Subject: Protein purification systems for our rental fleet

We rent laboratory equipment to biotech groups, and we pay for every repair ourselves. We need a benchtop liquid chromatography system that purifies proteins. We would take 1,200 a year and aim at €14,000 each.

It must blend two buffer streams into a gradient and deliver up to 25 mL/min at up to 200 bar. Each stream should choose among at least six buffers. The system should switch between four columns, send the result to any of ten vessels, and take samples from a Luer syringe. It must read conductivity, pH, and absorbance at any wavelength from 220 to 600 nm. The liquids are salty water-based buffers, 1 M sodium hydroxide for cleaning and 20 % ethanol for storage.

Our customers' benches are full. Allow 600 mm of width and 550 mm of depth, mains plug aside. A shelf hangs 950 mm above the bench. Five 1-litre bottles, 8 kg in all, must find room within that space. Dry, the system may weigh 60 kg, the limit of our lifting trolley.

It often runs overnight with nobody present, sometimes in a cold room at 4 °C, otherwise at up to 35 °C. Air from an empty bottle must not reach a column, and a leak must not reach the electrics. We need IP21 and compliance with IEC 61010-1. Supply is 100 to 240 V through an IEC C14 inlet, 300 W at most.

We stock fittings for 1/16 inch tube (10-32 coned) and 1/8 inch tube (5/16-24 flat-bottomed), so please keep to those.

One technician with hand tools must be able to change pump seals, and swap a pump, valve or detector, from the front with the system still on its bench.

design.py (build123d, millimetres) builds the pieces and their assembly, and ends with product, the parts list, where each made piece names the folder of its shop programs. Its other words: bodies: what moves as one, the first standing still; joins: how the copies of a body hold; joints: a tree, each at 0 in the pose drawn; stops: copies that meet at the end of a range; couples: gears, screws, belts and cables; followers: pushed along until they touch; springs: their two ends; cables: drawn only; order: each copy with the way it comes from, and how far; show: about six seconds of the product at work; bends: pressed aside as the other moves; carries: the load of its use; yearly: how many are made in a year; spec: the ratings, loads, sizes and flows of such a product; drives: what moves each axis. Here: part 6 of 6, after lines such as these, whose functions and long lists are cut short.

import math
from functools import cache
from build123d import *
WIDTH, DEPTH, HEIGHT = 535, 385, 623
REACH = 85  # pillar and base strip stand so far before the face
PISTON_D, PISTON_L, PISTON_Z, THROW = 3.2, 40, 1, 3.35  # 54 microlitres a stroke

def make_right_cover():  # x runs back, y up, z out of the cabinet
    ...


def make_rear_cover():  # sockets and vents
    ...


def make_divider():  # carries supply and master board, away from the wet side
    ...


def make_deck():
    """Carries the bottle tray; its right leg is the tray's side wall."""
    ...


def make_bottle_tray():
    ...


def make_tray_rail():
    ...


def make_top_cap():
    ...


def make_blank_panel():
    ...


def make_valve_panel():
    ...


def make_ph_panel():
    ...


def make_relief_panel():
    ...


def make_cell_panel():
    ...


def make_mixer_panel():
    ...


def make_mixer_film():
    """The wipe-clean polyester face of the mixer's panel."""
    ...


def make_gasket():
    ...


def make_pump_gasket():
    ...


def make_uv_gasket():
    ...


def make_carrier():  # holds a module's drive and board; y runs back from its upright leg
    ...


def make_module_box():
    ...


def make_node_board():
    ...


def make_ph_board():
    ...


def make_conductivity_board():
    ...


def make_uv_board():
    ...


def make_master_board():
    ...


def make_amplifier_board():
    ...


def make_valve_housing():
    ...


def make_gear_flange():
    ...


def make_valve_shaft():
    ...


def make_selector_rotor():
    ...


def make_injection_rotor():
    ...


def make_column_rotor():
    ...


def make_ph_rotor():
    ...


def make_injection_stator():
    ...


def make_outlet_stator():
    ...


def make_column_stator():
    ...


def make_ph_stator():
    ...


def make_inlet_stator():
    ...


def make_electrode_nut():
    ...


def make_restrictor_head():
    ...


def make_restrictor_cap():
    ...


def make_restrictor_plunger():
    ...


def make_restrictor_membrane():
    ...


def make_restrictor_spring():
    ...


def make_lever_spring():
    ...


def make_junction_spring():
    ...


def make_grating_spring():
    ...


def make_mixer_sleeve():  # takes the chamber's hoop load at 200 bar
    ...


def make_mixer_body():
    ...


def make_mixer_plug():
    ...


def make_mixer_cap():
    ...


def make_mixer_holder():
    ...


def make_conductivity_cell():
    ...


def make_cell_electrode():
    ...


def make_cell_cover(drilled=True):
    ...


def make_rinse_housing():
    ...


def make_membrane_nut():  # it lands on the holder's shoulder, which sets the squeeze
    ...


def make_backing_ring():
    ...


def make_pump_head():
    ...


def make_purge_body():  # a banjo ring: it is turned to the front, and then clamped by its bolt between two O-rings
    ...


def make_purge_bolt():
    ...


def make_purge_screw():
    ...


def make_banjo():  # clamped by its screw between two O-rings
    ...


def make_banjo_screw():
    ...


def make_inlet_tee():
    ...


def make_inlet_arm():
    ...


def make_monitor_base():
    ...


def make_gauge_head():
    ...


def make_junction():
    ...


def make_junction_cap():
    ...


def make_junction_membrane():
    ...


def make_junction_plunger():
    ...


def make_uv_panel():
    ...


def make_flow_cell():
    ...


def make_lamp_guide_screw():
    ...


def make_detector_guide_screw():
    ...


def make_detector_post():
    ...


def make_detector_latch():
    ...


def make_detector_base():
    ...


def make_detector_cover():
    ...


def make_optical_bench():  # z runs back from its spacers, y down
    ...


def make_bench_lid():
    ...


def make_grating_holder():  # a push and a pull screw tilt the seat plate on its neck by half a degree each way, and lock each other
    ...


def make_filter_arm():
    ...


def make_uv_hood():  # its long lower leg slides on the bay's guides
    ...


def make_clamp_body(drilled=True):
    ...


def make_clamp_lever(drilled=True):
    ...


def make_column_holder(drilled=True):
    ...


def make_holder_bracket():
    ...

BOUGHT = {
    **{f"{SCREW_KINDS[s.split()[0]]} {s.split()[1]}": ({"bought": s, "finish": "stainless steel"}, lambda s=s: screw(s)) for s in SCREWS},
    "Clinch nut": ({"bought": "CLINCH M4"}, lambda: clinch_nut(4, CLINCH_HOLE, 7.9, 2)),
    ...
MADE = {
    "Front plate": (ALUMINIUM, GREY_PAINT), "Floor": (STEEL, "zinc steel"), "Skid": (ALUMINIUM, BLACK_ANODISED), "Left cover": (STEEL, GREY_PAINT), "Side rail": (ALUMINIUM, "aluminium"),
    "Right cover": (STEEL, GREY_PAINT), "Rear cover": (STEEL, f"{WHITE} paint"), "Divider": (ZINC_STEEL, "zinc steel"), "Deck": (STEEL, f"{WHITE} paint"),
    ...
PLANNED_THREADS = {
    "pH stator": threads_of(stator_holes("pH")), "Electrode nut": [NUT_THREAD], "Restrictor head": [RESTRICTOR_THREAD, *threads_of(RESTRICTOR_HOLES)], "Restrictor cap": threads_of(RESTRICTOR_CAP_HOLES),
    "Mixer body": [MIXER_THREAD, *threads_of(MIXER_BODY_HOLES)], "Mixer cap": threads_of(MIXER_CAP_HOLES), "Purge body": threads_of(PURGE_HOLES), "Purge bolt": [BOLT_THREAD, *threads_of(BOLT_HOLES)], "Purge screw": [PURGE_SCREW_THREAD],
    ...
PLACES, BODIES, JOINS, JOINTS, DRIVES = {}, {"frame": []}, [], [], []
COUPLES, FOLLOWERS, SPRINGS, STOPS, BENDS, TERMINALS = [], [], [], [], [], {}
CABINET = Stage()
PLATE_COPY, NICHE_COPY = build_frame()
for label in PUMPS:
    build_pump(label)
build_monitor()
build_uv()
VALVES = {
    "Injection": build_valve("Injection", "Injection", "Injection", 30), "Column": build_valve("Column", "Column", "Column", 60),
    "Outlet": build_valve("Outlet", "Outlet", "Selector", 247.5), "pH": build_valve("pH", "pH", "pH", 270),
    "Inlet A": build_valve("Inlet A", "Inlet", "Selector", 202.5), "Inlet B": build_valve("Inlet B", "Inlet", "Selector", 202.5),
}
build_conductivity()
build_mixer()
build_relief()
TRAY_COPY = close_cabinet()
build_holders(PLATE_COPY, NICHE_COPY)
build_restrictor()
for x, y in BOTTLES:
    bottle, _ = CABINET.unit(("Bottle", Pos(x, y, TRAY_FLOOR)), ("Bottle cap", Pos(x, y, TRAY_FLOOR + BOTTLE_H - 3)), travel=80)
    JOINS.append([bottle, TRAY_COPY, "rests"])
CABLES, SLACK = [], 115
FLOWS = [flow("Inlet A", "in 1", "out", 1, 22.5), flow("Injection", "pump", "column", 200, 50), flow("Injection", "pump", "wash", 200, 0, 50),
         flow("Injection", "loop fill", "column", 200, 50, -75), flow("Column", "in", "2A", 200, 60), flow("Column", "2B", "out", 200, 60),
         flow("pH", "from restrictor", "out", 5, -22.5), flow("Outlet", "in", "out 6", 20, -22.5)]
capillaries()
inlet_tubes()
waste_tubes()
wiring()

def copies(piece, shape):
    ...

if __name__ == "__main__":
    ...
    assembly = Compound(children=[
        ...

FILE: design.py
        *copies("Membrane nut", make_membrane_nut()),  # Membrane nut
        *copies("Rinse housing", make_rinse_housing()),  # Rinse housing
        *copies("Rinse check valve", BOUGHT["Rinse check valve"][1]()),  # Rinse check valve
        *copies("Pump head", make_pump_head()),  # Pump head
        *copies("Piston seal", BOUGHT["Piston seal"][1]()),  # Piston seal
        *copies("Backing ring", make_backing_ring()),  # Backing ring
        *copies("Cap screw M4x60", BOUGHT["Cap screw M4x60"][1]()),  # Cap screw M4x60
        *copies("Inlet check valve", BOUGHT["Inlet check valve"][1]()),  # Inlet check valve
        *copies("Outlet check valve", BOUGHT["Outlet check valve"][1]()),  # Outlet check valve
        *copies("Purge seal", BOUGHT["Purge seal"][1]()),  # Purge seal
        *copies("Purge body", make_purge_body()),  # Purge body
        *copies("Purge bolt", make_purge_bolt()),  # Purge bolt
        *copies("Connector", BOUGHT["Connector"][1]()),  # Connector
        *copies("Purge screw", make_purge_screw()),  # Purge screw
        *copies("Inlet tee", make_inlet_tee()),  # Inlet tee
        *copies("Inlet connector", BOUGHT["Inlet connector"][1]()),  # Inlet connector
        *copies("Inlet arm", make_inlet_arm()),  # Inlet arm
        *copies("Banjo", make_banjo()),  # Banjo
        *copies("Banjo screw", make_banjo_screw()),  # Banjo screw
        *copies("Pump gasket", make_pump_gasket()),  # Pump gasket
        *copies("Double tube clip", BOUGHT["Double tube clip"][1]()),  # Double tube clip
        *copies("Monitor base", make_monitor_base()),  # Monitor base
        *copies("Amplifier board", make_amplifier_board()),  # Amplifier board
        *copies("Gauge head", make_gauge_head()),  # Gauge head
        *copies("Pressure transducer", BOUGHT["Pressure transducer"][1]()),  # Pressure transducer
        *copies("Cap screw M2.5x30", BOUGHT["Cap screw M2.5x30"][1]()),  # Cap screw M2.5x30
        *copies("Junction spring", make_junction_spring()),  # Junction spring
        *copies("Junction plunger", make_junction_plunger()),  # Junction plunger
        *copies("Junction membrane", make_junction_membrane()),  # Junction membrane
        *copies("Junction", make_junction()),  # Junction
        *copies("Junction cap", make_junction_cap()),  # Junction cap
        *copies("Cap screw M3x35", BOUGHT["Cap screw M3x35"][1]()),  # Cap screw M3x35
        *copies("Divider", make_divider()),  # Divider
        *copies("Master board", make_master_board()),  # Master board
        *copies("Grommet", BOUGHT["Grommet"][1]()),  # Grommet
        *copies("Power supply", BOUGHT["Power supply"][1]()),  # Power supply
        *copies("Deck", make_deck()),  # Deck
        *copies("Tray pin", BOUGHT["Tray pin"][1]()),  # Tray pin
        *copies("Side tray seal", BOUGHT["Side tray seal"][1]()),  # Side tray seal
        *copies("Right cover", make_right_cover()),  # Right cover
        *copies("Top cap", make_top_cap()),  # Top cap
        *copies("Tapping screw 2.9x9.5", BOUGHT["Tapping screw 2.9x9.5"][1]()),  # Tapping screw 2.9x9.5
        *copies("UV panel", make_uv_panel()),  # UV panel
        *copies("Fibre socket", BOUGHT["Fibre socket"][1]()),  # Fibre socket
        *copies("Fibre plug", BOUGHT["Fibre plug"][1]()),  # Fibre plug
        *copies("Reference photodiode", BOUGHT["Reference photodiode"][1]()),  # Reference photodiode
        *copies("Detector post", make_detector_post()),  # Detector post
        *copies("Optical bench", make_optical_bench()),  # Optical bench
        *copies("Button screw M4x12", BOUGHT["Button screw M4x12"][1]()),  # Button screw M4x12
        *copies("Entrance slit", BOUGHT["Entrance slit"][1]()),  # Entrance slit
        *copies("Condenser", BOUGHT["Condenser"][1]()),  # Condenser
        *copies("Xenon lamp", BOUGHT["Xenon lamp"][1]()),  # Xenon lamp
        *copies("Bench lid", make_bench_lid()),  # Bench lid
        *copies("UV board", make_uv_board()),  # UV board
        *copies("Small nut", BOUGHT["Small nut"][1]()),  # Small nut
        *copies("Grating motor", BOUGHT["Grating motor"][1]()),  # Grating motor
        *copies("Grating motor shaft", BOUGHT["Grating motor shaft"][1]()),  # Grating motor shaft
        *copies("Gearmotor", BOUGHT["Gearmotor"][1]()),  # Gearmotor
        *copies("Gearmotor shaft", BOUGHT["Gearmotor shaft"][1]()),  # Gearmotor shaft
        *copies("Grating holder", make_grating_holder()),  # Grating holder
        *copies("Set screw M3x10", BOUGHT["Set screw M3x10"][1]()),  # Set screw M3x10
        *copies("Grating", BOUGHT["Grating"][1]()),  # Grating
        *copies("Filter arm", make_filter_arm()),  # Filter arm
        *copies("Order filter", BOUGHT["Order filter"][1]()),  # Order filter
        *copies("Button screw M3x16", BOUGHT["Button screw M3x16"][1]()),  # Button screw M3x16
        *copies("Grating spring", make_grating_spring()),  # Grating spring
        *copies("Home sensor", BOUGHT["Home sensor"][1]()),  # Home sensor
        *copies("Bench plug", BOUGHT["Bench plug"][1]()),  # Bench plug
        *copies("UV hood", make_uv_hood()),  # UV hood
        *copies("Flow cell", make_flow_cell()),  # Flow cell
        *copies("Guide seal", BOUGHT["Guide seal"][1]()),  # Guide seal
        *copies("Lamp light guide", BOUGHT["Lamp light guide"][1]()),  # Lamp light guide
        *copies("Lamp guide screw", make_lamp_guide_screw()),  # Lamp guide screw
        *copies("Detector light guide", BOUGHT["Detector light guide"][1]()),  # Detector light guide
        *copies("Detector guide screw", make_detector_guide_screw()),  # Detector guide screw
        *copies("Detector base", make_detector_base()),  # Detector base
        *copies("Photodiode", BOUGHT["Photodiode"][1]()),  # Photodiode
        *copies("Detector cover", make_detector_cover()),  # Detector cover
        *copies("Detector latch", make_detector_latch()),  # Detector latch
        *copies("UV gasket", make_uv_gasket()),  # UV gasket
        *copies("Valve housing", make_valve_housing()),  # Valve housing
        *copies("Valve bush", BOUGHT["Valve bush"][1]()),  # Valve bush
        *copies("Valve pin", BOUGHT["Valve pin"][1]()),  # Valve pin
        *copies("Thrust washer", BOUGHT["Thrust washer"][1]()),  # Thrust washer
        *copies("Thrust cage", BOUGHT["Thrust cage"][1]()),  # Thrust cage
        *copies("Strong disc springs", BOUGHT["Strong disc springs"][1]()),  # Strong disc springs
        *copies("Valve shaft", make_valve_shaft()),  # Valve shaft
        *copies("Shaft seal", BOUGHT["Shaft seal"][1]()),  # Shaft seal
        *copies("Magnet ring", BOUGHT["Magnet ring"][1]()),  # Magnet ring
        *copies("Angle sensor", BOUGHT["Angle sensor"][1]()),  # Angle sensor
        *copies("Valve panel", make_valve_panel()),  # Valve panel
        *copies("Tapping screw 2.9x22", BOUGHT["Tapping screw 2.9x22"][1]()),  # Tapping screw 2.9x22
        *copies("Injection rotor", make_injection_rotor()),  # Injection rotor
        *copies("Injection stator", make_injection_stator()),  # Injection stator
        *copies("Stator washer", BOUGHT["Stator washer"][1]()),  # Stator washer
        *copies("Cap screw M3x16", BOUGHT["Cap screw M3x16"][1]()),  # Cap screw M3x16
        *copies("Carrier", make_carrier()),  # Carrier
        *copies("Gear flange", make_gear_flange()),  # Gear flange
        *copies("Node board", make_node_board()),  # Node board
        *copies("Button screw M3x10", BOUGHT["Button screw M3x10"][1]()),  # Button screw M3x10
        *copies("Module box", make_module_box()),  # Module box
        *copies("Gasket", make_gasket()),  # Gasket
        *copies("Column rotor", make_column_rotor()),  # Column rotor
        *copies("Column stator", make_column_stator()),  # Column stator
        *copies("Column gauge", BOUGHT["Column gauge"][1]()),  # Column gauge
        *copies("Gauge plug", BOUGHT["Gauge plug"][1]()),  # Gauge plug
        *copies("Disc springs", BOUGHT["Disc springs"][1]()),  # Disc springs
        *copies("Selector rotor", make_selector_rotor()),  # Selector rotor
        *copies("Outlet stator", make_outlet_stator()),  # Outlet stator
        *copies("pH panel", make_ph_panel()),  # pH panel
        *copies("pH socket", BOUGHT["pH socket"][1]()),  # pH socket
        *copies("Socket nut", BOUGHT["Socket nut"][1]()),  # Socket nut
        *copies("pH rotor", make_ph_rotor()),  # pH rotor
        *copies("pH stator", make_ph_stator()),  # pH stator
        *copies("Cap screw M3x30", BOUGHT["Cap screw M3x30"][1]()),  # Cap screw M3x30
        *copies("pH board", make_ph_board()),  # pH board
        *copies("Inlet stator", make_inlet_stator()),  # Inlet stator
        *copies("Air sensor", BOUGHT["Air sensor"][1]()),  # Air sensor
        *copies("Cell panel", make_cell_panel()),  # Cell panel
        *copies("Conductivity cell", make_conductivity_cell()),  # Conductivity cell
        *copies("Cell electrode", make_cell_electrode()),  # Cell electrode
        *copies("Thermistor", BOUGHT["Thermistor"][1]()),  # Thermistor
        *copies("Cell cover", make_cell_cover()),  # Cell cover
        *copies("Conductivity board", make_conductivity_board()),  # Conductivity board
        *copies("Mixer panel", make_mixer_panel()),  # Mixer panel
        *copies("Mixer film", make_mixer_film()),  # Mixer film
        *copies("Mixer holder", make_mixer_holder()),  # Mixer holder
        *copies("Stirrer coils", BOUGHT["Stirrer coils"][1]()),  # Stirrer coils
        *copies("Stirrer", BOUGHT["Stirrer"][1]()),  # Stirrer
        *copies("Mixer body", make_mixer_body()),  # Mixer body
        *copies("Mixer sleeve", make_mixer_sleeve()),  # Mixer sleeve
        *copies("Mixer plug", make_mixer_plug()),  # Mixer plug
        *copies("Mixer seal", BOUGHT["Mixer seal"][1]()),  # Mixer seal
        *copies("Mixer filter", BOUGHT["Mixer filter"][1]()),  # Mixer filter
        *copies("Mixer cap", make_mixer_cap()),  # Mixer cap
        *copies("Mixer pin", BOUGHT["Mixer pin"][1]()),  # Mixer pin
        *copies("Blank panel", make_blank_panel()),  # Blank panel
        *copies("Relief panel", make_relief_panel()),  # Relief panel
        *copies("Relief valve", BOUGHT["Relief valve"][1]()),  # Relief valve
        *copies("Bottle tray", make_bottle_tray()),  # Bottle tray
        *copies("Rear cover", make_rear_cover()),  # Rear cover
        *copies("Tray rail", make_tray_rail()),  # Tray rail
        *copies("Fan", BOUGHT["Fan"][1]()),  # Fan
        *copies("Button screw M4x35", BOUGHT["Button screw M4x35"][1]()),  # Button screw M4x35
        *copies("Mains inlet", BOUGHT["Mains inlet"][1]()),  # Mains inlet
        *copies("Network socket", BOUGHT["Network socket"][1]()),  # Network socket
        *copies("Bus socket", BOUGHT["Bus socket"][1]()),  # Bus socket
        *copies("Inlet boot", BOUGHT["Inlet boot"][1]()),  # Inlet boot
        *copies("Rear tray seal", BOUGHT["Rear tray seal"][1]()),  # Rear tray seal
        *copies("Luer adapter", BOUGHT["Luer adapter"][1]()),  # Luer adapter
        *copies("Small column", BOUGHT["Small column"][1]()),  # Small column
        *copies("Small column cap", BOUGHT["Small column cap"][1]()),  # Small column cap
        *copies("pH electrode", BOUGHT["pH electrode"][1]()),  # pH electrode
        *copies("Electrode nut", make_electrode_nut()),  # Electrode nut
        *copies("Electrode ring", BOUGHT["Electrode ring"][1]()),  # Electrode ring
        *copies("Electrode seal", BOUGHT["Electrode seal"][1]()),  # Electrode seal
        *copies("Rail nut", BOUGHT["Rail nut"][1]()),  # Rail nut
        *copies("Clamp body", make_clamp_body()),  # Clamp body
        *copies("Column tube", BOUGHT["Column tube"][1]()),  # Column tube
        *copies("Column head", BOUGHT["Column head"][1]()),  # Column head
        *copies("Column foot", BOUGHT["Column foot"][1]()),  # Column foot
        *copies("Column fitting", BOUGHT["Column fitting"][1]()),  # Column fitting
        *copies("Lever spring", make_lever_spring()),  # Lever spring
        *copies("Clamp lever", make_clamp_lever()),  # Clamp lever
        *copies("Lever pin", BOUGHT["Lever pin"][1]()),  # Lever pin
        *copies("Holder bracket", make_holder_bracket()),  # Holder bracket
        *copies("Column holder", make_column_holder()),  # Column holder
        *copies("Short column", BOUGHT["Short column"][1]()),  # Short column
        *copies("Short column cap", BOUGHT["Short column cap"][1]()),  # Short column cap
        *copies("Short column plug", BOUGHT["Short column plug"][1]()),  # Short column plug
        *copies("Rinse clip", BOUGHT["Rinse clip"][1]()),  # Rinse clip
        *copies("Rinse tube", BOUGHT["Rinse tube"][1]()),  # Rinse tube
        *copies("Rinse tube cap", BOUGHT["Rinse tube cap"][1]()),  # Rinse tube cap
        *copies("Restrictor cap", make_restrictor_cap()),  # Restrictor cap
        *copies("Restrictor spring", make_restrictor_spring()),  # Restrictor spring
        *copies("Restrictor plunger", make_restrictor_plunger()),  # Restrictor plunger
        *copies("Restrictor membrane", make_restrictor_membrane()),  # Restrictor membrane
        *copies("Restrictor head", make_restrictor_head()),  # Restrictor head
        *copies("Bottle", BOUGHT["Bottle"][1]()),  # Bottle
        *copies("Bottle cap", BOUGHT["Bottle cap"][1]()),  # Bottle cap
        *copies("White marker", BOUGHT["White marker"][1]()),  # White marker
        *copies("Blue marker", BOUGHT["Blue marker"][1]()),  # Blue marker
        *copies("Yellow marker", BOUGHT["Yellow marker"][1]()),  # Yellow marker
    ])

product = {
    "name": "Protein chromatography system",
    "yearly": 1200,
    "pieces": {
        **{name: {"folder": name.lower().replace(" ", "_"), "material": material, "finish": finish, **({"threads": PLANNED_THREADS[name]} if name in PLANNED_THREADS else {})}
           for name, (material, finish) in MADE.items()},
        **{name: listing for name, (listing, _) in BOUGHT.items()},
    },
    "bodies": BODIES,
    "joins": JOINS,
    "joints": JOINTS,
    "stops": STOPS,
    "couples": COUPLES,
    "followers": FOLLOWERS,
    "springs": SPRINGS,
    "bends": BENDS,
    "drives": DRIVES,
    # Mains, 100 to 240 V and 300 VA: switched and fused inlet, to the supply. The mains switch cuts all drives.
    # Earth: the inlet's wire has a stud of its own on the floor; a second wire bonds the rear cover to a second stud there. The other panels are bonded by their screws, on masked lands.
    # 24 V, 12.5 A: supply to the master board, with a 10 A fuse there and a 2 A fuse in each branch. One four-core bus cable (24 V, 0 V, RS-485) runs to each module; all together draw 7 A.
    # Each module's board makes its own 5 V, 0.5 A. Its stepper driver's sense resistors set the current: valve and grating 0.7 A, pump 1.4 A; the stirrer's coils take 0.1 A.
    # The sensor input takes the Hall angle sensor, the light fork or the home sensor; the node board's two 16-bit inputs the air sensor or the column's two pressure sensors.
    # The master board feeds two fans (0.1 A each, fused 0.5 A), keypad, pressure amplifier, network and rear bus sockets. No axis has a brake.
    "cables": CABLES,
    "order": CABINET.steps,  # each module's cable is plugged in before it slides home, and the tubing comes last
    "carries": [{"on": [TRAY_COPY], "newtons": 80}],
    "show": [
        {"move": {"Inlet A valve": -45, "Inlet B valve": -90, "Column valve": 60, "Purge A1": 180}, "seconds": 1},
        {"move": {"Pump A": 360, "Mixer": 720, "Purge A1": 0, "Grating": 16}, "seconds": 1, "steady": True},
        {"move": {"Injection valve": -75, "pH valve": 22.5, "Pump A": 720, "Mixer": 1440, "Grating": -10}, "seconds": 1, "steady": True},
        {"move": {"Pump A": 1440, "Pump B": 720, "Mixer": 2880, "Outlet valve": 180, "Grating": 0}, "seconds": 2, "steady": True},
        {"move": {"Pump B": 1440, "Mixer": 3600, "Outlet valve": 270, "Injection valve": 0, "Column valve": 0}, "seconds": 1, "steady": True},
    ],
    "spec": {"size": [WIDTH, DEPTH + REACH, None], "grams": 50000, "volts": 230, "watts": 300, "ip": 21, "flows": FLOWS,
             "work": [{"drive": "Pump A", "by": "motor", "out": "Piston A1", "travel": 2 * THROW, "newtons": 161, "rated": 850}],
             "loads": [{"in": "Pump head-1", "bar": 200}]},
}
